Vine and tomato growers, and lately a few tree nurseries, keep asking us for the same thing: a hand tool that ties a plant to its stake while the other hand holds the shoot. It has to bring the tape round, fasten it and cut it off, all day, outdoors, in wet, sun and sap. Stem and stake together can be up to 40 mm across. It must run on what they already buy: PVC tape 11 mm wide and 0.15 mm thick, on rolls 77 mm across with a 42.5 mm core bore, and 604 staples in glued strips (6 mm crown, 4 mm legs, 0.45 mm wire, 0.6 mm pitch). I want at least 140 ties from one fill of staples.

People will squeeze this thousands of times a week, so keep the hand force under 100 N. It rides in a belt pouch: at most 375 mm long and 30 mm thick with everything closed, under 550 g with a full roll, and it has to stay shut while it's carried. Refilling should need no tools. A worn cutting edge should be changeable in the field with just a screwdriver.

Plan on 100,000 a year. It's a middle-of-the-range product, so cost matters, but it can't feel like a throwaway. We're a pressings shop that also moulds small plastic parts. Our moulds can have one slide at most, and the deburring barrel is small, so anything bulky gets brushed by hand.

**Design reasoning**

**One stroke for staple and knife**

One hand has to do three things: put tape across the open jaws, close the loop with a staple, and cut the tape. I split them over two squeezes. A light one catches the tape's end and draws it across as the jaws open. The user then pushes the tape over stem and stake, and a full squeeze staples and cuts.

I take 120 N at the jaw for driving and clinching a staple and cutting the tape. That is an assumption, to be measured on samples. Squeezed hard against solid metal, I estimate about 440 N, also to be tested.

The staples could sit in the upper jaw, as in a desk stapler, but that jaw already has to carry whatever grips the tape, and a long magazine would swing with it. I put the magazine in the lower jaw and fix the driver to the frame beneath it. The upper jaw carries the clincher, which presses the magazine down over the driver. The magazine rocks 2 degrees, which is 4.9 mm at the staple line, 140.5 mm from the main pin, and so more than a 4 mm leg. The driver stops 0.4 mm below the magazine's top, so the 0.45 mm crown comes out flush.

This arrangement also gives me the knife. A fixed toothed blade stands just ahead of the driver. At rest its points are 2.4 mm below the magazine's top; with the magazine down they stand 2.7 mm above it and go through the stretched tape.

The roll could ride on the upper jaw and save a long tape path, but a spring has to open that jaw and pull tape at the same time. I hang the roll behind and below the hand, and run the tape in a covered channel under the frame to the nose.

**Finding the leverage**

A plain plier needs 120 × 140.5 = 16.9 Nm at the main pin. At 100 N the middle of the hand would sit 169 mm behind the pin. With half a 90 mm grip behind that and 168 mm of jaw in front, the tool is 382 mm long, before any friction. Too long.

So the lever pivots in the arm, 55 mm from the main pin, and the front edges of its two legs slide under two studs on the frame. A steep edge closes the jaws quickly, then a shallow step takes over for stapling. On the step the stud's push passes 20 mm from the lever pin. A hand force F at 80 mm makes 3.9 F at the studs, and 3.9 F × 54.5 mm + F × 53 mm gives 266 mm × F about the main pin. That is 16,860 / 266 = 63 N without friction. Friction takes a large share. The step could draw the jaws another 1.3 degrees, or 3.2 mm, to take up play and wear.

At 440 N the frame bends most at the studs: 440 N × 63 mm = 27,700 Nmm. A channel 17 mm wide and 13 mm high in 1.2 mm sheet, less the stud holes, sees about 350 MPa. Mild steel would yield, so the frame is hardened and tempered C45. The arm is worse off: over the throat it is 7.3 mm deep, and 440 N × 36.5 mm = 16,100 Nmm on 26 mm³ is about 620 MPa. C45 normally tempered yields near 490 MPa, so before release the arm must be deepened there or tempered harder. The driver is 0.5 mm C45. Taken straight down its leg, the load passes 1 mm ahead of the flat of its foot: 440 Nmm on 0.45 mm³ is about 980 MPa. Bent from hard strip at a 2 mm radius it would see over 2,000 MPa, so I bend it soft at 0.75 mm and harden it afterwards.

**Taking hold of the tape's end**

Feed rollers would have to push limp 0.15 mm tape across a 58 mm gap, and it would fold. The tape has to be pulled, so the head carries a claw. On a light squeeze a push plate meets a finger on the nose bracket and slides up; its cam slot lets the claw swing in and spike the tape through a slot in a support plate. The point reaches 1.5 mm in, right through the 1 mm plate. On a full squeeze the plate's 25 degree ramp and the cam plate's 30 degree roof squeeze the claw's pin outward, and the claw lets go.

The return spring pulls with an estimated 56 N on a 9 mm arm when the jaws are open, which is 3.6 N at the claw. Its stainless wire is about 14% less stiff than plain spring steel, so I worked the pull out for that: 22 close-wound coils give 8.1 N/mm, the open jaws stretch them 4.3 mm, and 35 N plus 21 N of initial tension makes the 56 N. After friction I expect about 2 N to be left against 1.3 to 1.5 N of tape drag. Both need trial ties. A thin leaf in the channel keeps the cut end from slipping back, and an 11.6 mm notch centres the tape over a 12.6 mm blade.

**Pressings, three yellow mouldings and a small head**

At 100,000 a year progressive dies suit nearly all the steel. Frame, arm, lever, driver, latch and case bracket are C45, hardened and nickel plated; threads are tapped before hardening. Magazine, guide, liner and nose bracket are DC01, the bracket case-hardened. Push plate, cam plate and claw are hardened C45, blackened. The blade is 420 stainless, ground on every flank. Pins and studs are cold headed, and the main pin, lever pin and studs are case-hardened where they rub.

Reel case, lid and channel cover are UV-stabilised polypropylene. One moulding with film hinges would save pins, but it would be a large, awkward tool; three separate ones snap together on 2 mm pins, and only the case needs a slide. The head is two acetal halves. Grip and pusher cap are soft plastic moulded over steel.

I buy the screws, E-rings, plain and semi-tubular rivets, the claw's pin and its pivot.

Assembly starts with the studs in the frame, then blade clip and driver while both ends of their rivets are free. Leaf spring, case bracket, reel case and tape brake follow with their rivets, then the blade. The magazine goes in and the nose bracket is screwed on. The lever's legs are hooked under the studs, the finished arm is brought in, and the main and lever pins join everything. Return spring, staples, pusher, cover, lid and roll come last, with grease on studs, cam edges, pins and head plates.

**Against the brief**

- Stem and stake, 40 mm: met. The shut throat clears 44 mm, and the open jaws leave 53 mm at their narrowest.
- Tape and staples: met by size. The roll hangs loosely on its hub with 1.3 mm to spare at the bottom of the case.
- 140 ties a fill: met. The magazine takes 160 staples, though the follower stops just short of pushing up the last two. That leaves 18 over for locking the loaded tool.
- Length 375 mm: met, 339 mm squeezed shut, its longest state.
- Thickness 30 mm: met, 26.5 mm over the hinge lugs.
- Mass 550 g: about 480 g by estimate, to be weighed.
- Hand force under 100 N: missed at the worst. I estimate 96 to 104 N greased, depending on how the hand pulls, and 112 to 121 N with dry studs. Grease is part of the design, and this is the first thing to measure. Before release the hand must work farther back than 80 mm, on a longer lever and with the reel case moved back to suit; 36 mm of the allowed length is free for it. How far has to be worked out for dry studs too, and it costs some weight and hand travel; bringing 121 N down to 100 N also raises the 440 N of a hard squeeze to 440 × 1.21 = about 530 N, so frame, arm and driver have to be worked out again for that.
- Stays shut: missed. A thumb latch hooked under a tab on the frame holds the jaws, but only the pouch keeps the loose lever from swinging up. Locking a loaded tool spends one staple. Before release a catch on the frame must hold the lever down as well, without catching it in a normal squeeze; its place and shape have to be worked out.
- Refilling without tools: met; lid, cover and staple pusher all snap.
- Blade change with a screwdriver: met. Two screws free the nose bracket, the magazine lifts, and the blade comes off two pips.
- Weather and sap: to be tested. The blackened head plates depend on their grease. Blackened springs would have little protection, so all the springs are stainless, wound or bent a little further to press as hard as plain spring steel. The E-rings sit on the outside and are still blackened; before release they must be bought in stainless too. The acetal and soft plastic need UV-stabilised grades as well.
- Life at thousands of squeezes a week: not shown. Return spring, arm and driver have to be worked out for fatigue, and studs and cam edges run for wear.
- Cost: not costed; tools, pieces and assembly have to be priced before release.

The changes called for above are not yet in the model: it still has the hand working at 80 mm, the frame and driver worked out for 440 N, no catch to hold the lever down, the shallow arm, UV-stabilised polypropylene only, and blackened E-rings.

Some weak spots are still open, to be settled before release. If the tape's friction rises above roughly 0.54, the spring won't draw it; a stronger one has to be worked out, with the hand force it costs. The claw needs nearly the whole stroke to park open, with about 0.7 mm spare by estimate; the tolerances have to be summed. A first squeeze taken too far starts a staple, so the lever needs a step the hand can feel. Let go suddenly from a full squeeze, the lever's hooks can miss the studs; they need a longer lead-in. I accept that the lid, forced past its 212 degree swing, pops off its pins and must be snapped back. The arm, about 175 by 90 mm, is too bulky for the barrel, so its edges are brushed before plating.

design.py (build123d, millimetres) builds the pieces and their assembly, and ends with product, the parts list, where each made piece names the folder of its shop programs. Its other words: bodies: what moves as one, the first standing still; joins: how the copies of a body hold; joints: a tree, each at 0 in the pose drawn; after: joints that move first; holds_by: the pair that keeps a setting, or hand, or load; flexible: thin and springy; stops: copies that meet at the end of a range; followers: pushed along until they touch; springs: their two ends; order: each copy with the way it comes from, and how far; show: about six seconds of the product at work; stands: false if it is held, hung or bolted down; comes_out: pulls right out; prop: only held or worked on; slings: cloth or cord fast to two bodies; bends: pressed aside as the other moves; in_place: wound, tied or threaded where it sits; yearly: how many are made in a year; spec: the ratings, loads, sizes and flows of such a product; turn: leaves its place by turning. Part 1 of 2:

FILE: design.py
"""Plant tying tool: one squeeze draws tape across the jaws, the next staples it round the stem and cuts it."""
from math import atan2, cos, degrees, dist, hypot, radians, sin, sqrt, tan

from build123d import *


def off(point, angle, along, left=0):
    """The point that lies so far along a direction from another, and so far to its left."""
    c, s = cos(radians(angle)), sin(radians(angle))
    return point[0] + along * c - left * s, point[1] + along * s + left * c


def meet(p, a, q, b):
    """Where two lines cross, each given by a point and a direction."""
    return off(p, a, ((q[0] - p[0]) * sin(radians(b)) - (q[1] - p[1]) * cos(radians(b))) / sin(radians(b - a)))


def heading(p, q):
    return degrees(atan2(q[1] - p[1], q[0] - p[0]))


def place(point, angle=0):
    """A frame at a point of the side view, turned nose up by the angle."""
    return Pos(point[0], 0, point[1]) * Rot(0, -angle, 0)


def seen(frame, point, base=Pos()):
    """A point of one frame's side view in another's."""
    p = (base.inverse() * frame * place(point)).position
    return p.X, p.Z


# Linkage: x from the main pin, z from the frame's underside
MAIN, STUD = (0, 20), (78.5, 7)
ARM_OPEN, MAG_REST, MAG_SUNK = 28, 4, 2  # angles to the frame; shut, the arm lies in line with the magazine
OVERTRAVEL = 1.3  # degrees by which the lever could draw the arm further: it takes up play, spring and wear
REACH, DROP = 140.5, 6.5  # the staple line ahead of the main pin, and the magazine's top below it
LEVER_PIN, HANDLE_SLOPE, LATCH_SLOPE = (53.3, 11.9), -8.5, -16  # the pin's place is on the arm
PIN, BIG_PIN, PIN_HOLE, BIG_HOLE, PIN_PLAY = 3, 4, 3.2, 4.2, 0.1
RING, BIG_RING, RING_T = (2.3, 6), (3.2, 7), 0.6  # DIN 6799: groove, outside
SCREW, SCREW_HOLE, COLLAR_H = 2, 2.2, 0.6  # M2; thin sheet is tapped in a drawn collar
ARM = place(MAIN, ARM_OPEN)
HEAD = ARM * place((REACH, -DROP))  # origin: the middle of the clincher's face
MAG = place(MAIN, MAG_REST) * place((0, -DROP))  # origin: the magazine's top, under the main pin
NOSE = MAG * place((REACH, 0))
LEVER, LATCH = place(seen(ARM, LEVER_PIN), HANDLE_SLOPE), place(seen(ARM, LEVER_PIN), LATCH_SLOPE)
SHUT_PIN, SPARE_PIN = [seen(place(MAIN, arm), LEVER_PIN) for arm in (MAG_SUNK, MAG_SUNK - OVERTRAVEL)]

# Consumables: 604C staples, tape 11 x 0.15 on a card core
CROWN, LEG, STAPLE_T, STAPLE_PITCH, STAPLES = 6, 4, 0.45, 0.6, 160
TAPE_W, TAPE_T, ROLL_D, CORE_D, CORE_BORE = 11, 0.15, 77, 49, 42.5

# Frame and what is fixed to it
FRAME_T, FRAME_R, FRAME_HALF, FRAME_H, FRAME_TAIL, FRAME_END = 1.2, 1.8, 8.5, 13, -15, 134.5
CHEEK, CHEEK_BEAD, BEAD = (-6, 31.5, 26), (25.5, 15.3), (6.6, 2.2, 0.4)  # the bead's top: length, width, height
CATCH, CATCH_UNDER = (54, 58), 13.8  # tab on the far wall for the storage latch; ahead of the lever pin, so that the load draws the hook in
STUD_D, STUD_NECK, STUD_HEAD, STUD_TAIL = 6, 2.9, (10.5, 1.4), 4
REAR_RIVET, SPRING_RIVET, RIVET_HEAD = (0, 4, 5.5), (116, 3, 4.5), (8, 1.3)  # x, tail, shoulder; the shoulders pass through the plastic and bear on steel
FRONT_RIVETS, CASE_RIVETS, RIVET_D, RIVET_PLAY = [(125.2, 0), (132.7, 0)], [(-82, -12.5), (-71, -34.5)], 3, 0.1  # the front pair clamps steel only
CASE_GRIP = 3.2  # of a semi-tubular rivet 3 x 5
STRIP_T, CLIP_R, DRIVER_R = 0.5, 2, 0.75  # the clip is bent from hard strip; the driver is bent soft and tight, so that it stands on its foot, and then hardened
DRIVER_TIP, DRIVER_W, DRIVER_LEAN, FOOT_X, FOOT_HALF = (141.25, 18), 5.8, 2, 120.7, 5.4
BLADE_X, BLADE_T, BLADE_W, BLADE_Z, TEETH, TOOTH_H, BEVEL = 144.1, 0.4, 12.6, (3, 21.2), 5, 1.6, 12
SEAT_H, PIP_Z, PIP_Y, PIP_D, PIP_H = 13.5, 11.5, 2.8, 1.5, 0.35  # two pips of the clip hold the blade
STOPPER_T, STOPPER_X, STOPPER_TOP, STOPPER_SCREWS = 1.5, 153.7, 30, [(112, 8), (129, 8)]
LEAF_T, LEAF_CREST, LEAF_R, LEAF_SLOPES = 0.6, 68, 25, (9, -12)
BRAKE_T, BRAKE_HALF, BRAKE_NECK, BRAKE_Z, BRAKE_FREE = 0.25, 6.2, 1.2, -7.5, 6.5  # bent so many degrees further than it sits: 1.7 mm and 0.7 N at its tip
BRACKET_T, BRACKET_R, BRACKET_X, BRACKET_HALF = 1, 1.5, (-88, -49, 31), 10
BRACKET_RIB = (-47.5, 52, 4, 2.4)  # its top: middle, length, width, height

# Magazine and pusher
MAG_T, MAG_R, MAG_HALF, MAG_DEPTH, MAG_TAIL, NOSE_SLANT = 0.8, 0.4, 4, 8.5, -21, 4.5
CROWN_Z = -MAG_T - 0.1 - LEG
RAIL_TOP, RAIL_LUGS, LUG_W, SLIT = CROWN_Z - 0.15, (42, 86, 129), 3, 10  # the lugs' front edges
RAIL_MOUTH, RAIL_CATCH = -10, (2, 4)  # where the floor's lead-in begins, and the ears that lock the floor
SADDLE_HALF, SADDLE_X, SADDLE_H, SPRING_EYE, SPRING_Y, PUSHER_CATCH = 5.9, (-32, 12), 11.5, -10.5, 1, -27
GUIDE_HALF, GUIDE_X, GUIDE_Z, OUTLET_T, OUTLET_X, OUTLET_TOP = 8, (-12, 10.4), (-7.3, 2.2), 0.5, 7.7, -1.2
EAR_Z, EAR_FLARE, EAR_L, TAPE_HALF = -2.4, 40, 6, TAPE_W / 2 + 0.3  # the guide's ears, and half the notch that centres the tape
OUTLET_EDGE = 1.2  # the tape lies over this edge as it is cut; its height leaves an end that reaches past the claw's point
TONGUE_Y = (2.4, 4.8)  # stops the magazine in the stopper's window
ROD_D, ROD_Z, ROD_TIP, ROD_FLAT, ROD_HEAD, COLLAR = 1.5, -3.05, 138, 3, (3, 0.8), (3.2, 3.5)
PUSHER_X, PUSHER_HALF, FOLLOWER_T, FOLLOWER_L, CAP_T = SADDLE_X[0] - 0.2, 3.1, 0.5, 5, 1.1
PUSHER_EAR, LEAF_SCREW, PUSHER_LEAF_T, PUSHER_LEAF_FREE = 4.5, -15.5, 0.25, 5  # the leaf is bent so many degrees further than it sits: 4 N on the ears
FINGER = [(PUSHER_X, 7.6), (-39.5, 7.6, 6), (-44.2, 20.3)]
STRIP_BACK = REACH + STAPLE_PITCH / 2 - STAPLES * STAPLE_PITCH

# Arm and liner, from the main pin
ARM_T, ARM_R, ARM_HALF = 1, 1.5, 7.1
BACK, BACK_SLOPE, BACK_L = (54.2, 28.9), 27.5, 103
BROW, BROW_SLOPE, BROW_L = (168.9, 19.5), 100.8, 49
FACET, FACET_SLOPE, FACET_BEND = (154, 4), 39, 12
THROAT, THROAT_R = (116.5, 28.3), 22
HEAD_PINS, CLINCHER_SCREW = [(0.5, 14.2), (-15.7, 65.6)], (0, 7.4)  # from the clincher's face
ARM_TAB, ARM_TAB_TOP, ARM_EYE, EYE_HOLE = (33, 42), 12.5, 36, 2.5  # holds the return spring
LINER_T, LINER_HALF, LINER_KNEE, LINER_SLOPES = 0.6, 6, (63, 3.3), (49.3, 35.5, -25)

# Head, from the clincher's face
CLINCHER_T, CLINCHER_HALF, CLINCHER_W = 1.5, 6.05, 5.8
POCKET_X, POCKET_Y, POCKET_R, POCKET_W, POCKET_DEPTH = 0.3, 1.7, 2.2, 1.5, 0.85  # over the driver's tip; they curl a 604C staple's legs
SUPPORT_X, SUPPORT_T, SUPPORT_LOW, SUPPORT_LUG = 5, 1, -3.5, (14, 21)
HEAD_HALF, HEAD_ROOM, HEAD_WALL, HEAD_SILL, HEAD_SCREW = 5, 3.3, 1.6, 10.5, (-4.5, 64)
HEAD_SHAPE = [(-2.9, HEAD_SILL, 2.5), (21, HEAD_SILL), (26.3, 15), (27.3, 24), (17.7, 74), (5, 81.2), (-21, 67.7, 3), (-19.5, 60.5, 3), (-8.3, 54.5), (-0.6, 32.5, 6)]
PLATE_T, PLATE_GAP, PLATE_X, TOE_X, TOE_Z, TOE_R = 1.2, 0.1, (8.5, 17.5), (11, 15.7), 0.2, 1.8
STACK_HALF = 1.5 * PLATE_T + 2 * PLATE_GAP  # room for cam plate, push plate and claw
PIVOT, CLAW_PIN, CLAW_PIN_D, CLAW_TIP, CLAW_BEVEL = (12, 55.5), (12, 33), 2, (SUPPORT_X - 0.5, 0), 25
RAMP, ROOF = 25, 30  # the push plate's ramp falls and the cam plate's roof rises so steeply; the claw pin is squeezed out between them
PARK, RISER, LIFT = 1.5, 1.8, 2.6  # the claw pin's drop when parked, and its way outward when parked and wide open
DWELL, IDLE, PUSH = 4.8, 1.6, 12  # the claw's rise while shut, the push plate's idle and whole stroke
CLAW_RISE = DWELL + LIFT * tan(radians(ROOF))
PUSH_SPRING, PUSH_SPRING_L, CLAW_POST = (5, 34.5), 38, (21.8, 19)

# Lever and latch, from the lever pin
LEVER_T, LEVER_R, LEVER_HALF, LEVER_TOP, LEVER_WEB, BOSS_R, DIMPLE_D = 1.5, 2.25, 11.1, 5.4, (-117, -16.5), 8.7, 9.5
DIMPLE_HALF, PIN_FLOAT = ARM_HALF + 0.15 + LEVER_T, 1.2  # pushed home, the lever pin lifts its groove so far, and the ring slides on over the dimple's rim
CAM_SLOPE, STEP_SLOPE, NEST_ANGLE = 124.5, 13, -46.5
HOOK, NEST = seen(Pos(), STUD, LEVER), off((0, 0), NEST_ANGLE, dist(SPARE_PIN, STUD))  # the stud's place when open, and at the step's end
HANDLE_EDGE = [(LEVER_WEB[0], 0.6), (-72, -4.2), (-28, -8.8)]
GRIP_T, GRIP_LINING, GRIP_END, SCALLOPS = 1.2, 0.8, -28, (-66, -58.5, -51, -43.5)
LATCH_T, LATCH_R, LATCH_HALF, LATCH_WEB, LATCH_TOP, SHANK_W, LATCH_THROW = 1, 1.5, 5.3, -15.9, 40, 4, 11
LATCH_RIB = (16.5, 23, 1.6, 0.8)  # its top: middle, length, width, height
LATCH_SHUT = place(SHUT_PIN, LATCH_SLOPE - ARM_OPEN + MAG_SUNK)
SHANK = heading((0, 0), seen(Pos(), (CATCH[1], CATCH_UNDER + FRAME_T), LATCH_SHUT)) + LATCH_THROW

# Reel case, lid and channel cover
REEL, CASE_R, CASE_WALL, CASE_RIM, CASE_BACK, CASE_FLOOR = (-120.5, -50), 49, 2, -9, 8, 6.4
CASE_TOP, CASE_NOSE, CASE_SLOPE, CASE_EDGE, DRAFT = -BRACKET_T, -50.5, 68, 1.2, 0.7
HUB_D, HUB_TOP, SPIGOT_D, SPIGOT_TOP, RIBS, WINDOW_X, EYE, EYE_D = 28.5, -2, 12.5, 7, 6, 20, (-158.5, -2.5), 6.2
GUIDE_WALL_Z, GUIDE_WALL_END, KEEPER_X, CHANNEL_Z, CHANNEL_END, CHANNEL_RIBS, RIB_Z = -7.5, -38, (-32, -24), -3, 143.5, (42, 105, 139), -6
HINGE_Z, HINGE_D, LUG_R, LUG_L, LID_Y, COVER_Y = -3.3, 2, 2.1, 5, -11, 11.3
LID_LUGS, COVER_LUGS, LID_T, LID_OPEN, LID_SWING, COVER_OPEN = (-115.5, -54), (-20, 30, 122), 1.8, 99, 212, 50
CATCH_Z, CATCH_Y, CATCH_HALF, BARB, BARB_BACK = REEL[1] - CASE_R - 0.25, -3.5, 4, 0.9, 0.45  # the lid's catch; its ledge lies at CATCH_Y
LIP_R, LIP_T, LIP_END, DISH_D, DISH, BOSS_FLOOR = CASE_R + 0.2, 1.5, 157, 92, 1.5, 1.9 - HUB_TOP
COVER_T, COVER_HALF, COVER_SWING = 1.4, 8.9, 102
COVER_BELLY = [(-48.5, -14), (33.5, -11.8, 3), (36, -19.5, 4), (50, -19.5, 7), (59, -11.2, 12), (144.5, -8.8)]
ROLL = (REEL[0], REEL[1] - (CORE_BORE - HUB_D) / 2)

# Springs
RETURN_ENDS = seen(MAG, (SPRING_EYE - 0.37, SADDLE_H - 0.7)), seen(ARM, (ARM_EYE + 0.25, ARM_TAB_TOP - 0.45))  # over the hooks, which bear in the two eyes
PUSHER_SPRING_X = PUSHER_X + COLLAR[1], STRIP_BACK - FOLLOWER_L
COILS = {"return": (1.3, 6.5, dist(*RETURN_ENDS)), "push": (0.5, 4, PUSH_SPRING_L), "pusher": (0.35, 3.4, PUSHER_SPRING_X[1] - PUSHER_SPRING_X[0])}  # wire, outside, fitted length
# Wire, coil radius, whole turns, each leg's direction and length
TORSIONS = {"claw": (1, 2.3, 4, (112, 23.5), (90, 10.6)), "latch": (1.1, 2.8, 5, (100, 16), (21, 19.9))}

RING_TURNS = 150, -28  # of the head pins' rings
BASE = Pos(0, 0, BARB - CATCH_Z)
FAR, NEAR, FORWARD = Rot(-90, 0, 0), Rot(90, 0, 0), Rot(0, 90, 0)  # turn a piece's z that way
SIDE, END, PLAN = Plane.XZ, Plane.YZ, Plane.XY  # offsets from SIDE count toward the viewer
CUT, KEEP = Mode.SUBTRACT, Mode.INTERSECT


def outline(corners, r=0):
    """A sketch through corners (u, v) or (u, v, radius)."""
    with BuildSketch() as sketch:
        with BuildLine():
            FilletPolyline([c[:2] for c in corners], radius=[c[2] if len(c) > 2 else r for c in corners], close=True)
        make_face()
    return sketch.sketch


def rect(u0, u1, v0, v1, r=0):
    return outline([(u0, v0), (u1, v0), (u1, v1), (u0, v1)], r)


def discs(d, *centres):
    with BuildSketch() as sketch, Locations(*centres):
        Circle(d / 2)
    return sketch.sketch


def slot(a, b, width):
    with BuildSketch() as sketch, Locations(((a[0] + b[0]) / 2, (a[1] + b[1]) / 2)):
        SlotCenterToCenter(dist(a, b), width, rotation=heading(a, b))
    return sketch.sketch


def mirrored(half):
    """The corners of an outline that is symmetric about u = 0, from its right half."""
    return [*half, *[(-c[0], *c[1:]) for c in reversed(half)]]


def strip(path, t, r=0):
    """The section of a bent sheet: one face follows the path, the metal lies to its left; r is the inside radius."""
    ways = [heading(a, b) for a, b in zip(path, path[1:])]
    right, left = [path[0][:2]], [off(path[0], ways[0], 0, t)]
    for p, a, b in zip(path[1:], ways, ways[1:]):
        inside, turn = p[2] if len(p) > 2 else r, (b - a + 180) % 360 - 180
        right.append((*p[:2], inside + t * (turn > 0)))
        left.append((*off(p, a + turn / 2, 0, t / cos(radians(turn / 2))), inside + t * (turn < 0)))
    return outline([*right, path[-1][:2], off(path[-1], ways[-1], 0, t), *reversed(left)])


def pad(plane, sketch, start, end, mode=Mode.ADD, taper=0):
    """Extrudes a sketch between two offsets of a plane; a taper narrows it toward the end."""
    way = plane.z_dir * (1 if end > start else -1)
    faces = [f if f.normal_at().dot(way) > 0 else -f for f in (plane.offset(start) * sketch).faces()]
    extrude(faces, abs(end - start), taper=taper, mode=mode)


def through(plane, sketch, mode=CUT):
    pad(plane, sketch, -200, 200, mode)


def walls(sketch, half, t):
    for side in (1, -1):
        pad(SIDE, sketch, side * half, side * (half - t))


def across(point, angle):
    """The plane square to a direction of the side view: u is y, v points to the direction's left."""
    return Plane(place(point, angle) * END.location)


def channel(point, angle, length, half, t, r, depth=None):
    """A bent channel with its back along a line of the side view and its walls to the line's left."""
    depth = depth or r + t + 0.1
    pad(across(point, angle), strip([(-half, depth), (-half, 0), (half, 0), (half, depth)], t, r), 0, length)


def emboss(plane, foot, face, height, t):
    """Raises the sheet by height from the face at that offset, with walls at 45 degrees."""
    under = face - t * (1 if height > 0 else -1)
    pad(plane, foot, face, face + height, taper=45)
    pad(plane, foot, under, under + height, CUT, 45)


def bead(middle, way, length, width, height):
    """The foot of an embossed rib, from the sizes of its top."""
    return slot(*[off(middle, way, side * (length - width) / 2) for side in (1, -1)], width + 2 * height)


def turned(profile):
    with BuildPart() as part:
        with BuildSketch(SIDE):
            add(outline(profile))
        revolve(axis=Axis.Z)
    return part.part


def tail_hole(rivet):
    return discs(rivet[1] + RIVET_PLAY, (rivet[0], 0))


def shoulder_hole(rivet):
    return discs(rivet[2] + 2 * RIVET_PLAY, (rivet[0], 0))


# Frame
def make_frame():
    (back, front, top), nose, knee = CHEEK, BLADE_X + BLADE_T + FRAME_T, CATCH_UNDER - FRAME_R
    with BuildPart() as frame:
        channel((FRAME_TAIL, 0), 0, FRAME_END - FRAME_TAIL, FRAME_HALF, FRAME_T, FRAME_R, top)
        through(SIDE, outline([(FRAME_TAIL, 0), (FRAME_END, 0), (FRAME_END, FRAME_H, 1), (front, FRAME_H, 2), (front, top, 3),
                               (back, top, 3), (back, 6, 2), (FRAME_TAIL, 6, 1.5)]), KEEP)
        pad(SIDE, strip([(FRAME_END, 0), (nose, 0), (nose, SEAT_H)], FRAME_T, FRAME_R), -FOOT_HALF, FOOT_HALF)
        pad(SIDE, rect(CATCH[0] - 1.5, CATCH[1] + 1.5, knee - 0.8, top, 0.6), 0, -FRAME_HALF, CUT)
        pad(END, strip([(FRAME_HALF, knee - 1), (FRAME_HALF, CATCH_UNDER + FRAME_T), (MAG_HALF + 0.3, CATCH_UNDER + FRAME_T)], FRAME_T, FRAME_R), *CATCH)
        for side in (1, -1):
            emboss(SIDE, bead(CHEEK_BEAD, 90, *BEAD), side * FRAME_HALF, side * BEAD[2], FRAME_T)
        pad(SIDE, discs(SCREW, *STOPPER_SCREWS), -FRAME_HALF, 0, CUT)
        through(SIDE, discs(PIN_HOLE, MAIN) + discs(STUD_TAIL + RIVET_PLAY, STUD))
        through(PLAN, tail_hole(REAR_RIVET) + tail_hole(SPRING_RIVET) + discs(RIVET_D + RIVET_PLAY, *FRONT_RIVETS))
    return frame.part


def shoulder_rivet(tail, shoulder, neck, head, grip, riveted):
    """The shoulder stands on z = 0; the tail is upset under the steel that it grips."""
    (across, high), r, upset, thick = head, tail / 2, 0.7 * tail, 0.8
    end = [(upset, -grip - thick, 0.3), (upset, -grip), (r, -grip)] if riveted else [(r, -grip - thick * (upset / r) ** 2, 0.3)]
    return turned([(0, end[0][1]), *end, (r, 0), (shoulder / 2, 0), (shoulder / 2, neck, 0.2), (across / 2, neck, 0.2), (across / 2, neck + high, 0.5), (0, neck + high)])


def make_stud(riveted=True):
    """The lever's leg slides on its shoulder."""
    return shoulder_rivet(STUD_TAIL, STUD_D, STUD_NECK, STUD_HEAD, FRAME_T, riveted)


def make_rear_rivet(riveted=True):
    return shoulder_rivet(*REAR_RIVET[1:], CASE_TOP - CHANNEL_Z, RIVET_HEAD, BRACKET_T + FRAME_T, riveted)


def make_spring_rivet(riveted=True):
    return shoulder_rivet(*SPRING_RIVET[1:], BRAKE_T - CHANNEL_Z, RIVET_HEAD, FRAME_T + LEAF_T, riveted)


def make_driver():
    z = FRAME_T + STRIP_T
    with BuildPart() as driver:
        pad(SIDE, strip([(FOOT_X, z), meet((0, z), 0, DRIVER_TIP, 90 - DRIVER_LEAN), DRIVER_TIP], STRIP_T, DRIVER_R), -FOOT_HALF, FOOT_HALF)
        through(END, outline(mirrored([(FOOT_HALF, 0), (FOOT_HALF, 5.5, 1), (DRIVER_W / 2, 7.5, 1), (DRIVER_W / 2, 20)])), KEEP)
        through(PLAN, discs(RIVET_D + RIVET_PLAY, *FRONT_RIVETS))
    return driver.part


def make_blade_clip():
    """Its flared top leads a new blade in."""
    lip = BLADE_X, SEAT_H + 0.5
    with BuildPart() as clip:
        pad(SIDE, strip([(FOOT_X, FRAME_T), (BLADE_X, FRAME_T), lip, off(lip, 110, 2.5)], STRIP_T, CLIP_R), -FOOT_HALF, FOOT_HALF)
        emboss(END, discs(PIP_D + 2 * PIP_H, (-PIP_Y, PIP_Z), (PIP_Y, PIP_Z)), BLADE_X, PIP_H, STRIP_T)
        through(PLAN, discs(RIVET_D + RIVET_PLAY, *FRONT_RIVETS))
    return clip.part


def blade_teeth():
    return [(BLADE_W / 2 - k * BLADE_W / TEETH / 2, BLADE_Z[1] - TOOTH_H * (k % 2 == 0)) for k in range(-1, 2 * TEETH + 2)]


def make_blade():
    """Drawn flat, its teeth toward +y. A serrated wheel grinds every flank sharp from point to root."""
    (low, top), half = BLADE_Z, BLADE_W / 2
    with BuildPart() as blade:
        pad(PLAN, rect(-half, half, low, top, 1), 0, BLADE_T)
        wheel = outline([(BLADE_W, top + 4), *blade_teeth(), (-BLADE_W, top + 4)])
        extrude(wheel, 3, dir=(0, *off((0, 0), 180 - BEVEL, 1)), mode=CUT)
        through(PLAN, discs(PIP_D + 2 * PIP_H + 0.1, (-PIP_Y, PIP_Z), (PIP_Y, PIP_Z)))
    return blade.part

def make_stopper():
    """Nose bracket: its finger trips the push plate, its window stops the magazine."""
    far, near, finger = FRAME_HALF + STOPPER_T, 0.6, 3.8
    stop = seen(NOSE, (GUIDE_X[1], GUIDE_Z[0] - MAG_R))
    stop = meet(stop, MAG_REST, (STOPPER_X, 0), 90)[1]
    with BuildPart() as stopper:
        pad(PLAN, strip([(STOPPER_X, near), (STOPPER_X, far), (STOPPER_SCREWS[0][0] - 5, far)], STOPPER_T, 1), 4.2, STOPPER_TOP)
        through(END, outline([(near, 0), (12, 0), (12, 12), (7, 12, 0.5), (7, 20, 1.5), (finger, 20, 1), (finger, STOPPER_TOP, 0.5), (near, STOPPER_TOP, 0.5)]), KEEP)
        through(END, rect(TONGUE_Y[0] - 0.3, TONGUE_Y[1] + 0.3, 9, stop, 0.3))
        through(SIDE, discs(SCREW_HOLE, *STOPPER_SCREWS))
    return stopper.part

def make_leaf_spring():
    # Lifts the magazine off the driver by its walls
    centre, (up, down), foot = seen(MAG, (LEAF_CREST, -MAG_DEPTH - LEAF_T - LEAF_R)), LEAF_SLOPES, SPRING_RIVET[0]
    back, front = off(centre, up, 0, LEAF_R), off(centre, down, 0, LEAF_R)
    heel = meet(back, up, (0, FRAME_T), 0)
    path = [off(heel, 0, -4), heel, (*meet(back, up, front, down), LEAF_R), meet(front, down, (0, FRAME_T), 0), (foot + 4.5, FRAME_T)]
    with BuildPart() as leaf:
        pad(SIDE, strip(path, LEAF_T, 4), -FOOT_HALF, FOOT_HALF)
        through(PLAN, tail_hole(SPRING_RIVET))
    return leaf.part


def make_tape_brake():
    """Leaf whose tip presses the tape on the shut cover, so that it can't slip back; its tail butts on a rib of the channel."""
    x, t, half, neck = SPRING_RIVET[0], BRAKE_T, BRAKE_HALF, BRAKE_NECK
    tail = CHANNEL_RIBS[1] + 3.1 - x
    edge = [(half, tail, 2), (half, 3.6, 2), (neck, 3.6, 0.5), (neck, 13, 0.5), (half, 13, 3), (half, 20, 3)]
    with BuildPart() as brake:
        pad(SIDE, strip([(x + tail, CHANNEL_Z - t), (x + 5.2, CHANNEL_Z - t), (x + 11, BRAKE_Z + 0.6), (x + 20, BRAKE_Z)], t, 3), -half, half)
        through(PLAN, outline([(x + along, y, r) for y, along, r in mirrored(edge)]), KEEP)
        through(PLAN, shoulder_hole(SPRING_RIVET))
    return brake.part


def make_case_bracket():
    (tail, middle, front), (rib_x, *rib) = BRACKET_X, BRACKET_RIB
    far, knee = CASE_BACK + BRACKET_T, BRACKET_T + BRACKET_R
    with BuildPart() as bracket:
        pad(END, strip([(0, 0), (-BRACKET_HALF, 0), (-BRACKET_HALF, -5.3)], BRACKET_T, BRACKET_R), middle, front)
        pad(END, strip([(far, -42), (far, 0), (0, 0)], BRACKET_T, BRACKET_R), tail, CASE_NOSE - 2)  # the plate behind the case
        through(SIDE, outline([(tail, 0), (tail, -18, 4), (-76, -41, 4), (-66, -41, 4), (CASE_NOSE - 2, -8, 2), (CASE_NOSE - 2, -knee), (middle, -knee),
                               (middle, -5.3, 2), (front, -5.3, 2), (front, 0)]), KEEP)
        pad(PLAN, rect(tail, front, knee - BRACKET_HALF, far - knee), 0, -BRACKET_T)
        emboss(PLAN, bead((rib_x, 0), 0, *rib), 0, rib[2], BRACKET_T)
        through(SIDE, discs(RIVET_D + RIVET_PLAY, *CASE_RIVETS))
        through(PLAN, tail_hole(REAR_RIVET))
    return bracket.part


# Magazine
def make_magazine():
    """Open downward; its top ends short of the nose tabs, and the staple leaves through that gap."""
    lip, knee, rail = REACH - STAPLE_PITCH / 2 - 0.1, -MAG_T - MAG_R, RAIL_TOP - MAG_T - 0.1
    tabs = Plane(place((REACH + STAPLE_PITCH / 2 + 0.03, CROWN_Z), -NOSE_SLANT))  # slanted along the driver's arc
    with BuildPart() as magazine:
        channel((lip, 0), 180, lip - MAG_TAIL, MAG_HALF, MAG_T, MAG_R, MAG_DEPTH)
        through(SIDE, outline([(MAG_TAIL, 0), (MAG_TAIL, -3, 0.5), (-4, -3, 2), (8, -MAG_DEPTH, 2),
                               (lip - 1, -MAG_DEPTH, 0.5), (lip - 1, knee), (lip, knee), (lip, 0)]), KEEP)
        pad(tabs, strip([(-3, -MAG_HALF), (MAG_T, -MAG_HALF), (MAG_T, -0.3)], MAG_T, MAG_R), -2, 3.5)
        pad(tabs, strip([(MAG_T, 0.3), (MAG_T, MAG_HALF), (-3, MAG_HALF)], MAG_T, MAG_R), -2, 3.5)
        for side in (1, -1):  # the tabs guide the staple right up to the tape
            pad(tabs, rect(0, MAG_T, side * 0.3, side * (MAG_HALF + knee - 0.1)), 3.5, 4.8)
        through(SIDE, rect(RAIL_CATCH[0] - 0.15, RAIL_CATCH[1] + 0.3, -10, RAIL_TOP + 0.1, 0.2))
        for x in RAIL_LUGS:  # bayonet slits for the staple cover
            through(SIDE, outline([(x - SLIT, -10), (x - SLIT, RAIL_TOP, 0.4), (x, RAIL_TOP), (x, rail),
                                   (x - SLIT + LUG_W + 0.5, rail, 0.4), (x - SLIT + LUG_W + 0.5, -10)]))
    return magazine.part


def make_staple_cover():
    # Floor under the staples' crowns, slid in after plating. Its tail leads the strip in; pressed down, it unlocks the floor for cleaning
    half, low, front = MAG_HALF - MAG_T - 0.1, RAIL_TOP - MAG_T, REACH - 0.6
    with BuildPart() as cover:
        pad(SIDE, strip([off((RAIL_MOUTH, low), 205, 4.5), (RAIL_MOUTH, low), (front, low)], MAG_T, 2), -half, half)
        through(PLAN, rect(-30, front, -half, half, 0.5), KEEP)
        for back, x in [RAIL_CATCH, *[(x - LUG_W, x) for x in RAIL_LUGS]]:
            pad(PLAN, rect(back, x, -MAG_HALF, MAG_HALF, 0.4), RAIL_TOP, low)
    return cover.part


def make_saddle():
    """Carries the magazine on the main pin, and holds the return spring and the pusher."""
    back, front = SADDLE_X
    knee = SADDLE_H - MAG_T - MAG_R
    with BuildPart() as saddle:
        channel((back, 0), 0, front - back, SADDLE_HALF, MAG_T, MAG_R, SADDLE_H)
        through(SIDE, outline([(back, 0), (front, 0), (front, 4, 1), (4, knee, 2), (-22.5, knee, 1.5), (-23, 9, 0.4), (back, 9, 1)]), KEEP)
        pad(END, strip([(SADDLE_HALF, knee - 1), (SADDLE_HALF, SADDLE_H), (-SADDLE_HALF, SADDLE_H)], MAG_T, MAG_R), SPRING_EYE - 8, SPRING_EYE + 3)
        pad(SIDE, rect(SPRING_EYE + 3.1, SPRING_EYE + 7.5, knee - 1, SADDLE_H, 0.4), SADDLE_HALF - MAG_T, SADDLE_HALF)  # takes the tab's free end
        pad(PLAN, discs(SCREW + MAG_T, (LEAF_SCREW, 0)), SADDLE_H, SADDLE_H - MAG_T - COLLAR_H)
        pad(PLAN, discs(EYE_HOLE, (SPRING_EYE, SPRING_Y)) + discs(SCREW, (LEAF_SCREW, 0)), knee - 1, SADDLE_H, CUT)
        through(PLAN, rect(PUSHER_CATCH, PUSHER_CATCH + 4, -PUSHER_HALF - 0.05, PUSHER_HALF + 0.05, 0.2))
        through(SIDE, discs(PIN_HOLE, (0, DROP)))
    return saddle.part


def make_pusher_leaf():
    # Holds the pusher's barbs down in the saddle's window; the saddle's walls keep it from turning
    x, t, shoe, half = LEAF_SCREW, PUSHER_LEAF_T, (PUSHER_X + 2.9, PUSHER_EAR - 0.5), SADDLE_HALF - MAG_T - 0.3
    with BuildPart() as leaf:
        pad(SIDE, strip([off(shoe, 135, 2.8), shoe, (x - 4, SADDLE_H), (x + 2.7, SADDLE_H)], t, 1.2), -half, half)
        through(PLAN, rect(-50, x + 2.7, -half, half, 0.8), KEEP)
        through(PLAN, discs(SCREW_HOLE, (x, 0)))
    return leaf.part


def make_tape_guide():
    """Strap round the magazine's nose that guards the blade; its flared ears gather the loop over the staple."""
    (back, front), (low, top), cheek, ear_front = GUIDE_X, GUIDE_Z, MAG_HALF + MAG_T, -5
    near, root = [(back, -cheek), (-3.5, -cheek), (-1.5, -GUIDE_HALF), (front, -GUIDE_HALF)], (MAG_HALF, EAR_Z)
    ear = Plane(Pos(0, *root) * Rot(90 - EAR_FLARE, 0, 0))
    with BuildPart() as guide:
        pad(END, strip([off(root, 90 - EAR_FLARE, 1), root, off(root, -90, 1.5)], MAG_T, MAG_R), back, ear_front)
        pad(ear, outline([(back, 1), (ear_front, 1), (ear_front, EAR_L, 0.6), (back + 3, EAR_L - 0.5, 2), (back, 2, 1)]), 0, -MAG_T)
        mirror(about=SIDE)
        with BuildPart():
            pad(PLAN, strip(near + [(x, -y) for x, y in reversed(near)], MAG_T, MAG_R), low, top)
            through(SIDE, outline([(back, low, 1), (front, low), (front, top), (-0.4, top, 0.8), (-0.4, 0), (ear_front + 0.85, 0),
                                   (ear_front + 0.85, EAR_Z - 1.2), (back, EAR_Z - 1.2)]), KEEP)
        pad(END, rect(-6, 6, OUTLET_TOP, 5, 0.8), OUTLET_X, front, CUT)
        pad(SIDE, strip([(front - MAG_T, low + 1), (front - MAG_T, low - MAG_R - MAG_T), (front + 3.5, low - MAG_R - MAG_T)], MAG_T, MAG_R), -TONGUE_Y[0], -TONGUE_Y[1])
        through(SIDE, discs(1.5, (4.3, 0.1), (4.3, -4.7)))  # plug welds for the outlet
    return guide.part


def make_tape_outlet():
    # Rear wall of the slot in which the tape's end stands up; its notch centres the tape on the blade
    half, (low, top) = GUIDE_HALF - MAG_T, GUIDE_Z
    with BuildPart() as outlet:
        pad(PLAN, strip([(2, -half), (OUTLET_X, -half), (OUTLET_X, half), (2, half)], OUTLET_T, MAG_R), low, top)
        through(END, outline(mirrored([(TAPE_HALF, OUTLET_EDGE, 0.25), (TAPE_HALF + 0.4, top)])))
    return outlet.part


def make_pusher_latch():
    """End plate and finger lever; two barbed ears catch in the saddle's window."""
    ear, x = PUSHER_HALF, PUSHER_X - MAG_T
    with BuildPart() as latch:
        pad(SIDE, strip([(PUSHER_X, -5.5), *FINGER], MAG_T, MAG_R), -ear, ear)
        for side in (1, -1):
            through(END, rect(side * (ear - MAG_T - MAG_R), side * 5, 0.1, 5.3))
        with BuildPart():
            pad(PLAN, strip([(PUSHER_CATCH + 3.5, ear), (x, ear), (x, -ear), (PUSHER_CATCH + 3.5, -ear)], MAG_T, MAG_R), 0, PUSHER_EAR)
            through(SIDE, outline([(x, 0.9), (PUSHER_CATCH, 0.9), (PUSHER_CATCH, 0.2), (PUSHER_CATCH + 1, 0.2),
                                   (PUSHER_CATCH + 3.5, 1.2), (PUSHER_CATCH + 3.5, PUSHER_EAR, 2), (x, PUSHER_EAR)]), KEEP)
        through(END, discs(ROD_D + 0.1, (0, ROD_Z)))
    return latch.part


def cap_body():
    (_, z), knee, tip = FINGER
    way = heading(knee, tip)
    path = [(PUSHER_X - 1.6, z + CAP_T), (*meet((0, z + CAP_T), 0, off(knee, way, 0, -CAP_T), way), knee[2] - CAP_T), off(tip, way, CAP_T, -CAP_T)]
    with BuildPart() as body:
        pad(SIDE, strip(path, MAG_T + 2 * CAP_T), -PUSHER_HALF - CAP_T, PUSHER_HALF + CAP_T)
        root = body.faces().sort_by(Axis.X)[-1].edges()
        fillet(body.edges() - root, 1)
    return body.part


def make_pusher_cap():
    with BuildPart() as cap:
        add(cap_body())
        add(make_pusher_latch(), mode=CUT)
    return cap.part


def make_pusher_rod(flattened=True):
    """Headed wire along z; its tip is flattened to keep the follower on."""
    length, (head, high) = ROD_TIP - PUSHER_X + MAG_T, ROD_HEAD
    with BuildPart() as rod:
        pad(PLAN, discs(head, (0, 0)), -high, 0)
        pad(PLAN, discs(ROD_D, (0, 0)), 0, length - ROD_FLAT * flattened)
        if flattened:
            pad(PLAN, rect(-0.4, 0.4, -1.15, 1.15, 0.3), length - ROD_FLAT, length)
    return rod.part


def make_rod_collar():
    d, length = COLLAR
    return turned([(ROD_D / 2, 0), (d / 2, 0, 0.3), (d / 2, length, 0.3), (ROD_D / 2, length)])


def make_follower():
    # Its two legs bear on the last staple's legs
    half = CROWN / 2
    with BuildPart() as follower:
        pad(PLAN, strip([(0, half), (-FOLLOWER_L, half), (-FOLLOWER_L, -half), (0, -half)], FOLLOWER_T, 0.3), CROWN_Z, CROWN_Z + LEG)
        through(END, discs(ROD_D + 0.2, (0, ROD_Z)))
    return follower.part


# Arm and head
def make_arm():
    knee, top, brow = ARM_T + ARM_R, off(BACK, BACK_SLOPE, BACK_L), off(BROW, BROW_SLOPE, BROW_L)
    side = [(-5.5, -4.5, 4), (29.5, -13, 4), (46.5, -11, 2), (49, -5.5, 2), (60.8, -0.5, 3), (96.9, 41.3, 10), (130, 65, THROAT_R), (139.8, 26, 3),
            (136.9, -3.4), (144, -3.4), (145, 1.3), (149.5, 1.3), (150.3, 4), (167.6, 4), (168.7, 17.5), (*off(BROW, BROW_SLOPE, -1.2, knee), 0.3),
            (*off(brow, BROW_SLOPE, 0, knee), 0), (*off(top, BACK_SLOPE, 0, -knee), 0), (*off(BACK, BACK_SLOPE, 0, -knee), 0),
            (51.6, 23.5), (44, 13, 3), (27.1, 12.8, 2), (13.2, 6.2, 3), (-4.5, 5.2, 4)]
    facet = off((ARM_HALF, 0), -90 - FACET_BEND, 20)
    with BuildPart() as arm:
        pad(across(FACET, FACET_SLOPE), strip([facet, (ARM_HALF, 0), (ARM_HALF, 150)], ARM_T, 3), -200, 100)
        through(SIDE, outline(side, 0.5), KEEP)
        mirror(about=SIDE)
        channel(BROW, BROW_SLOPE, BROW_L, ARM_HALF, ARM_T, ARM_R)
        through(END, rect(-0.2, 0.2, 0, 80))  # the two walls' flanges meet in front
        channel(top, BACK_SLOPE + 180, BACK_L, ARM_HALF, ARM_T, ARM_R)
        pad(SIDE, rect(ARM_TAB[0] - 1.2, ARM_TAB[1] + 1.2, ARM_TAB_TOP - knee - 0.5, 20, 0.5), 0, ARM_HALF, CUT)
        pad(END, strip([(SPRING_Y + 3, ARM_TAB_TOP), (-ARM_HALF, ARM_TAB_TOP), (-ARM_HALF, ARM_TAB_TOP - knee - 1)], ARM_T, ARM_R), *ARM_TAB)
        through(PLAN, discs(EYE_HOLE, (ARM_EYE, SPRING_Y)))
        through(SIDE, discs(PIN_HOLE, (0, 0), *[seen(HEAD, p, ARM) for p in HEAD_PINS]) + discs(SCREW_HOLE, seen(HEAD, CLINCHER_SCREW, ARM)) + discs(BIG_HOLE, LEVER_PIN))
    return arm.part


def make_liner():
    """Lines the throat; its rear end stops the latch."""
    radius, knee, flat = THROAT_R + 0.8, 2 * LINER_T, LINER_HALF - 2 * LINER_T
    slope, up, down = LINER_SLOPES
    rise, fall = off(THROAT, up, 0, radius), off(THROAT, down, 0, radius)
    pin = seen(HEAD, HEAD_PINS[1], ARM)
    shank = seen(LATCH, off((0, 0), SHANK, 0, SHANK_W), ARM)
    tail = meet(shank, SHANK + LATCH_SLOPE - ARM_OPEN, off(LINER_KNEE, slope, 0, LINER_T), slope)
    path = [off(tail, slope, 0, -LINER_T), (*meet(LINER_KNEE, slope, rise, up), 10), (*meet(rise, up, fall, down), radius), off(fall, down, 6)]
    with BuildPart() as liner:
        pad(SIDE, strip(path, LINER_T), -flat, flat)
        channel(off(LINER_KNEE, slope, 4), slope, 16, LINER_HALF, LINER_T, LINER_T)
        walls(outline([off(LINER_KNEE, slope, 4, knee), off(LINER_KNEE, slope, 20, knee), (*off(LINER_KNEE, slope, 20, 5), 1), (*off(LEVER_PIN, 135, 7), 4),
                       (*off(LEVER_PIN, 225, 7), 4), (*off(LINER_KNEE, slope, 4, 3), 0.5)]), LINER_HALF, LINER_T)
        channel(off(fall, down, 1), down, 5, LINER_HALF, LINER_T, LINER_T)
        walls(outline([off(fall, down, 1, knee), off(fall, down, 6, knee), (*off(fall, down, 6, 5), 2), (*off(pin, 72, 4.6), 2.5),
                       (*off(pin, 170, 4.8), 2.5), (*off(fall, down, 1, 2.4), 0.5)]), LINER_HALF, LINER_T)
        through(SIDE, discs(BIG_HOLE, LEVER_PIN) + discs(PIN_HOLE, pin))
    return liner.part


def make_clincher():
    """Two curved pockets meet in a cusp: each takes a leg, rolls it inward and turns its tip back into the tape."""
    (x, z), half = HEAD_PINS[0], CLINCHER_W / 2
    with BuildPart() as clincher:
        channel((-4, 0), 0, 8, CLINCHER_HALF, CLINCHER_T, CLINCHER_T / 2, 20)
        through(SIDE, outline([(-half, 0), (half, 0), (half, 10), (x + 3.2, 12), (x + 3.2, z + 3.3, 2), (x - 3.2, z + 3.3, 2), (-half, 10)]), KEEP)
        with Locations(*[Pos(POCKET_X, side * POCKET_Y, POCKET_DEPTH - POCKET_R) * FORWARD for side in (1, -1)]):
            Torus(POCKET_R - POCKET_W / 2, POCKET_W / 2, mode=CUT)
        through(SIDE, discs(SCREW, CLINCHER_SCREW) + discs(PIN_HOLE, HEAD_PINS[0]))
    return clincher.part


def make_support_plate():
    """Backs the tape round the slot that the claw's point enters, and stretches it over the blade; its tapered end centres the head in the outlet."""
    (low, top), neck, lug = SUPPORT_LUG, HEAD_ROOM - 0.1, HEAD_HALF - 0.1
    with BuildPart() as plate:
        pad(END, outline(mirrored([(5.6, SUPPORT_LOW), (6.4, -1.3, 0), (6.4, 3, 0), (5.9, 4, 0), (5.9, HEAD_SILL - 1), (neck, HEAD_SILL - 1), (neck, low), (lug, low),
                                   (lug, top), (neck, top), (neck, top + 2)]), 0.4), SUPPORT_X, SUPPORT_X + SUPPORT_T)
        through(END, rect(-1.4, 1.4, CLAW_TIP[1] - 1.3, CLAW_TIP[1] + DWELL + 1.5, 0.5))
    return plate.part


def head_body(side):
    with BuildPart() as body:
        pad(SIDE, outline(HEAD_SHAPE, 1.8), 0, side * HEAD_HALF, taper=3)
        pad(SIDE, rect(-6, SUPPORT_X - 0.9, 0, HEAD_PINS[0][1] + 3.8, 1), side * (CLINCHER_HALF - CLINCHER_T - 0.1), side * HEAD_HALF, CUT)  # takes the clincher's walls
    return body.part

def head_case(side):
    """What both halves share: the cup, the bosses of the pins, the push spring's bed and the support plate's slot."""
    room, (x, z) = side * HEAD_ROOM, PUSH_SPRING
    with BuildSketch() as inside:
        add(outline(HEAD_SHAPE, 1.8))
        offset(amount=-HEAD_WALL)
    with BuildPart() as case:
        add(head_body(side))
        pad(SIDE, inside.sketch, 0, room, CUT)
        pad(SIDE, discs(PIN + 3, HEAD_PINS[0]) + discs(PIN + 5, HEAD_PINS[1]) + discs(7, HEAD_SCREW) + discs(3, CLAW_POST), 0, room)
        pad(SIDE, outline([(x - 3.4, z + 4), (x - 2.2, z + 4), (x - 2.2, z + PUSH_SPRING_L), (x + 2.2, z + PUSH_SPRING_L), (x + 2.2, z + 14), (x + 3.3, z + 14),
                           (x + 3.3, z + PUSH_SPRING_L + 1.4), (x - 3.4, z + PUSH_SPRING_L + 1.4)]), 0, room)
        pad(SIDE, discs(PIN + 3, PIVOT), side * STACK_HALF, room)
        pad(SIDE, rect(SUPPORT_X - 0.1, SUPPORT_X + SUPPORT_T + 0.1, 0, SUPPORT_LUG[0]), 0, room, CUT)
        through(SIDE, rect(SUPPORT_X - 0.1, SUPPORT_X + SUPPORT_T + 0.1, SUPPORT_LUG[0] - 0.1, SUPPORT_LUG[1] + 0.1))
        through(SIDE, discs(PIN + 0.1, PIVOT, *HEAD_PINS))
    return case.part

def make_near_head_case():
    with BuildPart() as case:
        add(head_case(1))
        pad(SIDE, rect(PLATE_X[0], PLATE_X[1] + 2.2, 0, HEAD_SILL + 3), 0, STACK_HALF, CUT)
        pad(SIDE, rect(PUSH_SPRING[0] + 2, PLATE_X[0], PIVOT[1] - 10, PIVOT[1] + 12), 0, STACK_HALF + 0.2, CUT)  # the claw's top swings here
        through(SIDE, discs(1.7, HEAD_SCREW))
    return case.part


def make_far_head_case():
    back, front = PLATE_X
    with BuildPart() as case:
        add(head_case(-1))
        through(SIDE, rect(TOE_X[0] - 0.5, TOE_X[1] + 0.5, 0, PUSH + PLATE_T + TOE_R + 0.5))
        pad(SIDE, rect(back - 1.4, back - 0.2, 17, 27) + rect(front + 0.2, front + 1.4, 23, 58), 0, -HEAD_ROOM)  # guide the plates
        pad(SIDE, rect(back, front, 23, 24.2) + rect(CLAW_PIN[0] - 0.5, CLAW_PIN[0] + 3.2, CLAW_PIN[1] - 3, CLAW_PIN[1] + CLAW_RISE + 1.5), -STACK_HALF - 0.1, -HEAD_ROOM)
        through(SIDE, discs(2.4, HEAD_SCREW))
        pad(SIDE, discs(4.6, HEAD_SCREW), -HEAD_HALF, -2, CUT)
    return case.part


def make_push_plate():
    """Its foot lands on the stopper. Its ramp first lifts the claw pin over the cam plate's riser, so that the claw shuts, then swings it open."""
    (back, front), (x, z), (seat_x, seat_z), r, half = PLATE_X, CLAW_PIN, PUSH_SPRING, CLAW_PIN_D / 2, PLATE_T / 2
    ramp, end, ankle = off((x, z - IDLE), -RAMP, 0, -r), z - PUSH - PARK - r - 0.3, 4
    with BuildPart() as plate:
        pad(SIDE, outline([(TOE_X[0], ankle, 0), (TOE_X[1], ankle, 0), (TOE_X[1], 14.5), (front, 16.5), (front, PIVOT[1] - 5, 3),
                           (front - 2, PIVOT[1] + 5, 2), (back, PIVOT[1] + 5, 2), (back, seat_z), (seat_x + 1.1, seat_z, 0.2),
                           (seat_x + 1.1, seat_z + 3), (seat_x - 1.1, seat_z + 3), (seat_x - 1.1, seat_z, 0.2), (seat_x - 1.9, seat_z, 0.3),
                           (seat_x - 1.9, seat_z - 4), (back, seat_z - 5), (back, 16.5), (TOE_X[0], 14.5)], 0.6), -half, half)
        pad(END, strip([(-half, ankle), (-half, TOE_Z), (HEAD_HALF, TOE_Z)], PLATE_T, TOE_R), *TOE_X)
        through(SIDE, outline([(x - r - 0.3, z + r - 0.04), meet(ramp, -RAMP, (x - r - 0.3, 0), 90), (*meet(ramp, -RAMP, (x + LIFT - r, 0), 90), 0.25),
                               (x + LIFT - r, end), (x + LIFT + r + 0.4, end), (x + LIFT + r + 0.4, z + r + 0.25)], 0.5))
        through(SIDE, slot(off(PIVOT, 90, PARK + 0.2), off(PIVOT, 90, -PUSH), PIN + 0.25))
    return plate.part


def make_cam_plate():
    """Its step's riser parks the claw open; the shut claw's pin rests on the tread, and stops the push plate. Its roof turns the rising pin outward."""
    (back, front), (x, z), r = PLATE_X, CLAW_PIN, CLAW_PIN_D / 2
    left, right, low, roof = x - r - 0.3, x + LIFT + r + 0.4, z - PARK - r - 0.3, off((x, z + DWELL), ROOF, 0, r)
    with BuildPart() as plate:
        pad(SIDE, rect(back, front, 22, PIVOT[1] + 4.5, 1.5), -PLATE_T / 2 - PLATE_GAP, -1.5 * PLATE_T - PLATE_GAP)
        through(SIDE, outline([(left, z - r), (x + RISER - r, z - r, 0.2), (x + RISER - r, low), (right, low),
                               *[meet(roof, ROOF, (edge, 0), 90) for edge in (right, left)]], 0.5) + discs(PIN + 0.1, PIVOT))
    return plate.part


def make_claw():
    """Its ground point spikes the tape and passes through the support plate; its bevel clamps the tape on the slot's edge."""
    (x, z), (tip_x, tip_z), face, r = PIVOT, CLAW_TIP, PLATE_T / 2 + PLATE_GAP, PIN / 2 + 0.15
    top, low = z + PARK + r, z - CLAW_RISE - r
    with BuildPart() as claw:
        pad(SIDE, outline([(x - 3.3, z + 5, 2.5), (x - 4, low, 5), (x - 3.3, 30), (x - 2.5, 22, 5), (x - 2.5, tip_z, 1.5), (tip_x, tip_z, 0), (tip_x + 2.6, tip_z - 1.5, 1),
                           (x + 0.5, tip_z - 1.5, 2), (x + 1.3, 6, 5), (x + 2.8, 30, 5), (x + 3.3, z + 5, 2.5)]), face, face + PLATE_T)
        through(PLAN, outline([(tip_x, -face), off((tip_x, -face), -CLAW_BEVEL, 4), (tip_x, -4)]))
        through(SIDE, outline([(x + r, low), (x + r, top), (x - r, top), (x - r - 0.8, low)], PIN / 2) + discs(CLAW_PIN_D, CLAW_PIN))
    return claw.part


# Lever
def make_lever():
    """The front edge of each leg slides under its stud; the step at its end gives the force to staple."""
    (tail, front), knee, r = LEVER_WEB, LEVER_TOP - LEVER_T - LEVER_R, STUD_D / 2 + 0.05
    cam, step, shin = off(HOOK, CAM_SLOPE, 0, r), off(NEST, STEP_SLOPE, 0, -r), off(NEST, 119, 0, r)
    heel, toe, nail = off(HOOK, -31, 0, -BOSS_R), off(HOOK, 110, 0, -BOSS_R), off(HOOK, 64, 0, -r)
    nape, chest = off((0, 0), 25, 0, BOSS_R), off((0, 0), 111, 0, -BOSS_R)
    side = [(tail, knee), HANDLE_EDGE[0], HANDLE_EDGE[1], (-24, -9.2, 30), (-8, -18, 40), (*meet(heel, -31, (5.5, -28.3), -37.5), 40),
            (*meet(heel, -31, toe, 110), BOSS_R), (*off(toe, 110, 2), 0.8),
            (*off(nail, 64, 5.8), 0.8), (*meet(nail, 64, cam, CAM_SLOPE), r), (*meet(cam, CAM_SLOPE, step, STEP_SLOPE), 1.5), (*meet(step, STEP_SLOPE, shin, 119), r),
            (*meet(shin, 119, chest, 111), 10), (*meet(chest, 111, nape, 25), BOSS_R), (*meet(nape, 25, (front + 1.5, 0), 90), 0.5), (front + 1.5, knee)]
    inner, deep = LEVER_HALF - LEVER_T, LEVER_HALF - DIMPLE_HALF
    with BuildPart() as lever:
        channel((front, LEVER_TOP), 180, front - tail, LEVER_HALF, LEVER_T, LEVER_R)
        walls(outline(side), LEVER_HALF, LEVER_T)
        for way in (1, -1):
            emboss(SIDE, discs(DIMPLE_D + 2 * deep, (0, 0)), way * inner, -way * deep, LEVER_T)
        through(SIDE, discs(BIG_HOLE, (0, 0)))
    return lever.part


def grip_edge():
    """Side view of all that lies above the grip's lower edge."""
    rear, middle, front = [(x, z - GRIP_T) for x, z in HANDLE_EDGE]
    way, waves = heading(middle, front), []
    for x in SCALLOPS:
        p = meet(middle, way, (x, 0), 90)
        waves += [(*off(p, way, -3.75, -0.9), 3), (*off(p, way, 0, 0.7), 4)]
    return outline([(rear[0] - GRIP_T, 20), (rear[0] - GRIP_T, rear[1], 2), *waves, (*off(p, way, 3.75, -0.5), 3), (GRIP_END, front[1] - 0.2), (GRIP_END, 20)])


def grip_hollow():
    half = LEVER_HALF - LEVER_T - GRIP_LINING
    return outline(mirrored([(half + 0.1, -20), (half - 0.15, LEVER_TOP - LEVER_T - GRIP_LINING, LEVER_R - GRIP_LINING)]))


def make_grip():
    half = LEVER_HALF + GRIP_T
    with BuildPart() as grip:
        pad(END, outline(mirrored([(half + 0.2, -20), (half - 0.1, LEVER_TOP + GRIP_T, LEVER_R + LEVER_T + GRIP_T)])), LEVER_WEB[0] - GRIP_T, GRIP_END)
        through(SIDE, grip_edge(), KEEP)
        through(SIDE, rect(LEVER_WEB[0] - GRIP_T, 0, -30, LEVER_TOP + GRIP_T, 2.2), KEEP)
        through(END, grip_hollow())
        add(make_lever(), mode=CUT)
    return grip.part


def make_latch():
    """Storage latch: pressed while the tool is shut, it hooks its far leg under the frame's tab."""
    bend, ear, (rib_z, *rib) = LATCH_T + LATCH_R, ARM_HALF + 0.2 + LATCH_T, LATCH_RIB
    knee, neck, reach = LATCH_WEB + bend, LATCH_HALF - bend, dist(SHUT_PIN, (CATCH[1], CATCH_UNDER)) + 0.9
    barb = off((0, 0), SHANK - 7, reach - 0.7)
    with BuildPart() as latch:
        pad(END, outline(mirrored([(neck, -3), (neck, 4.5, 1), (neck + 1, 6, 1), (neck + 1, 29, 3), (ear - bend, 33, 2), (ear - bend, LATCH_TOP)])), LATCH_WEB, LATCH_WEB + LATCH_T)
        channel((LATCH_WEB, LATCH_TOP), -90, 5, ear, LATCH_T, LATCH_R)
        walls(outline([(knee, LATCH_TOP - 5), (LATCH_WEB + 7.5, LATCH_TOP - 5, 1.5), (LATCH_WEB + 7.5, LATCH_TOP, 1.5), (knee, LATCH_TOP)]), ear, LATCH_T)
        channel((LATCH_WEB, 3.5), -90, 6.5, LATCH_HALF, LATCH_T, LATCH_R)
        walls(outline([(knee, -3), (-6, -3, 2), (-3, -4.5, 2), (4.5, -4.5, 4), (4.5, 4.5, 4), (-3, 4.5, 2), (-6, 3.5, 2), (knee, 3.5)]), LATCH_HALF, LATCH_T)
        pad(SIDE, outline([(0, 0), off((0, 0), SHANK, reach), (*barb, 0.2), (*off(barb, SHANK, 2.6), 0.8),
                           (*off((0, 0), SHANK, reach + 2.2, 2.2), 2), (*off((0, 0), SHANK, reach - 5, SHANK_W), 6), off((0, 0), SHANK, 0, SHANK_W)]),
            -LATCH_HALF, LATCH_T - LATCH_HALF)
        emboss(END, bead((0, rib_z), 90, *rib), LATCH_WEB + LATCH_T, rib[2], LATCH_T)
        through(SIDE, discs(BIG_HOLE, (0, 0)))
    return latch.part


# Reel case, lid and cover
def case_shape(r, top, nose):
    """The drum of radius r with its pointed front."""
    flank = off(REEL, CASE_SLOPE, 0, -r)
    return discs(2 * r, REEL) + outline([REEL, flank, meet(flank, CASE_SLOPE, (nose, 0), 90), (nose, top), (REEL[0], top)])


def ribs(r0, r1, width):
    return [slot(off(REEL, a, r0), off(REEL, a, r1), width) for a in range(30, 390, 360 // RIBS)]


def hub(foot, inset, r):
    """The stepped hub, or its hollow."""
    big, small, step, top = HUB_D / 2 - inset, SPIGOT_D / 2 - inset, -HUB_TOP - inset, SPIGOT_TOP - inset
    return turned([(0, foot), (big, foot), (big - 0.2, step, r), (small, step, 0.5 + inset / 2), (small - 0.1, top, r), (0, top)])


def windows():
    return Sketch() + [rect(x - 4, x + 4, REEL[1] - 2.2, REEL[1] + 2.2, 1) for x in (REEL[0] - WINDOW_X, REEL[0] + WINDOW_X)]
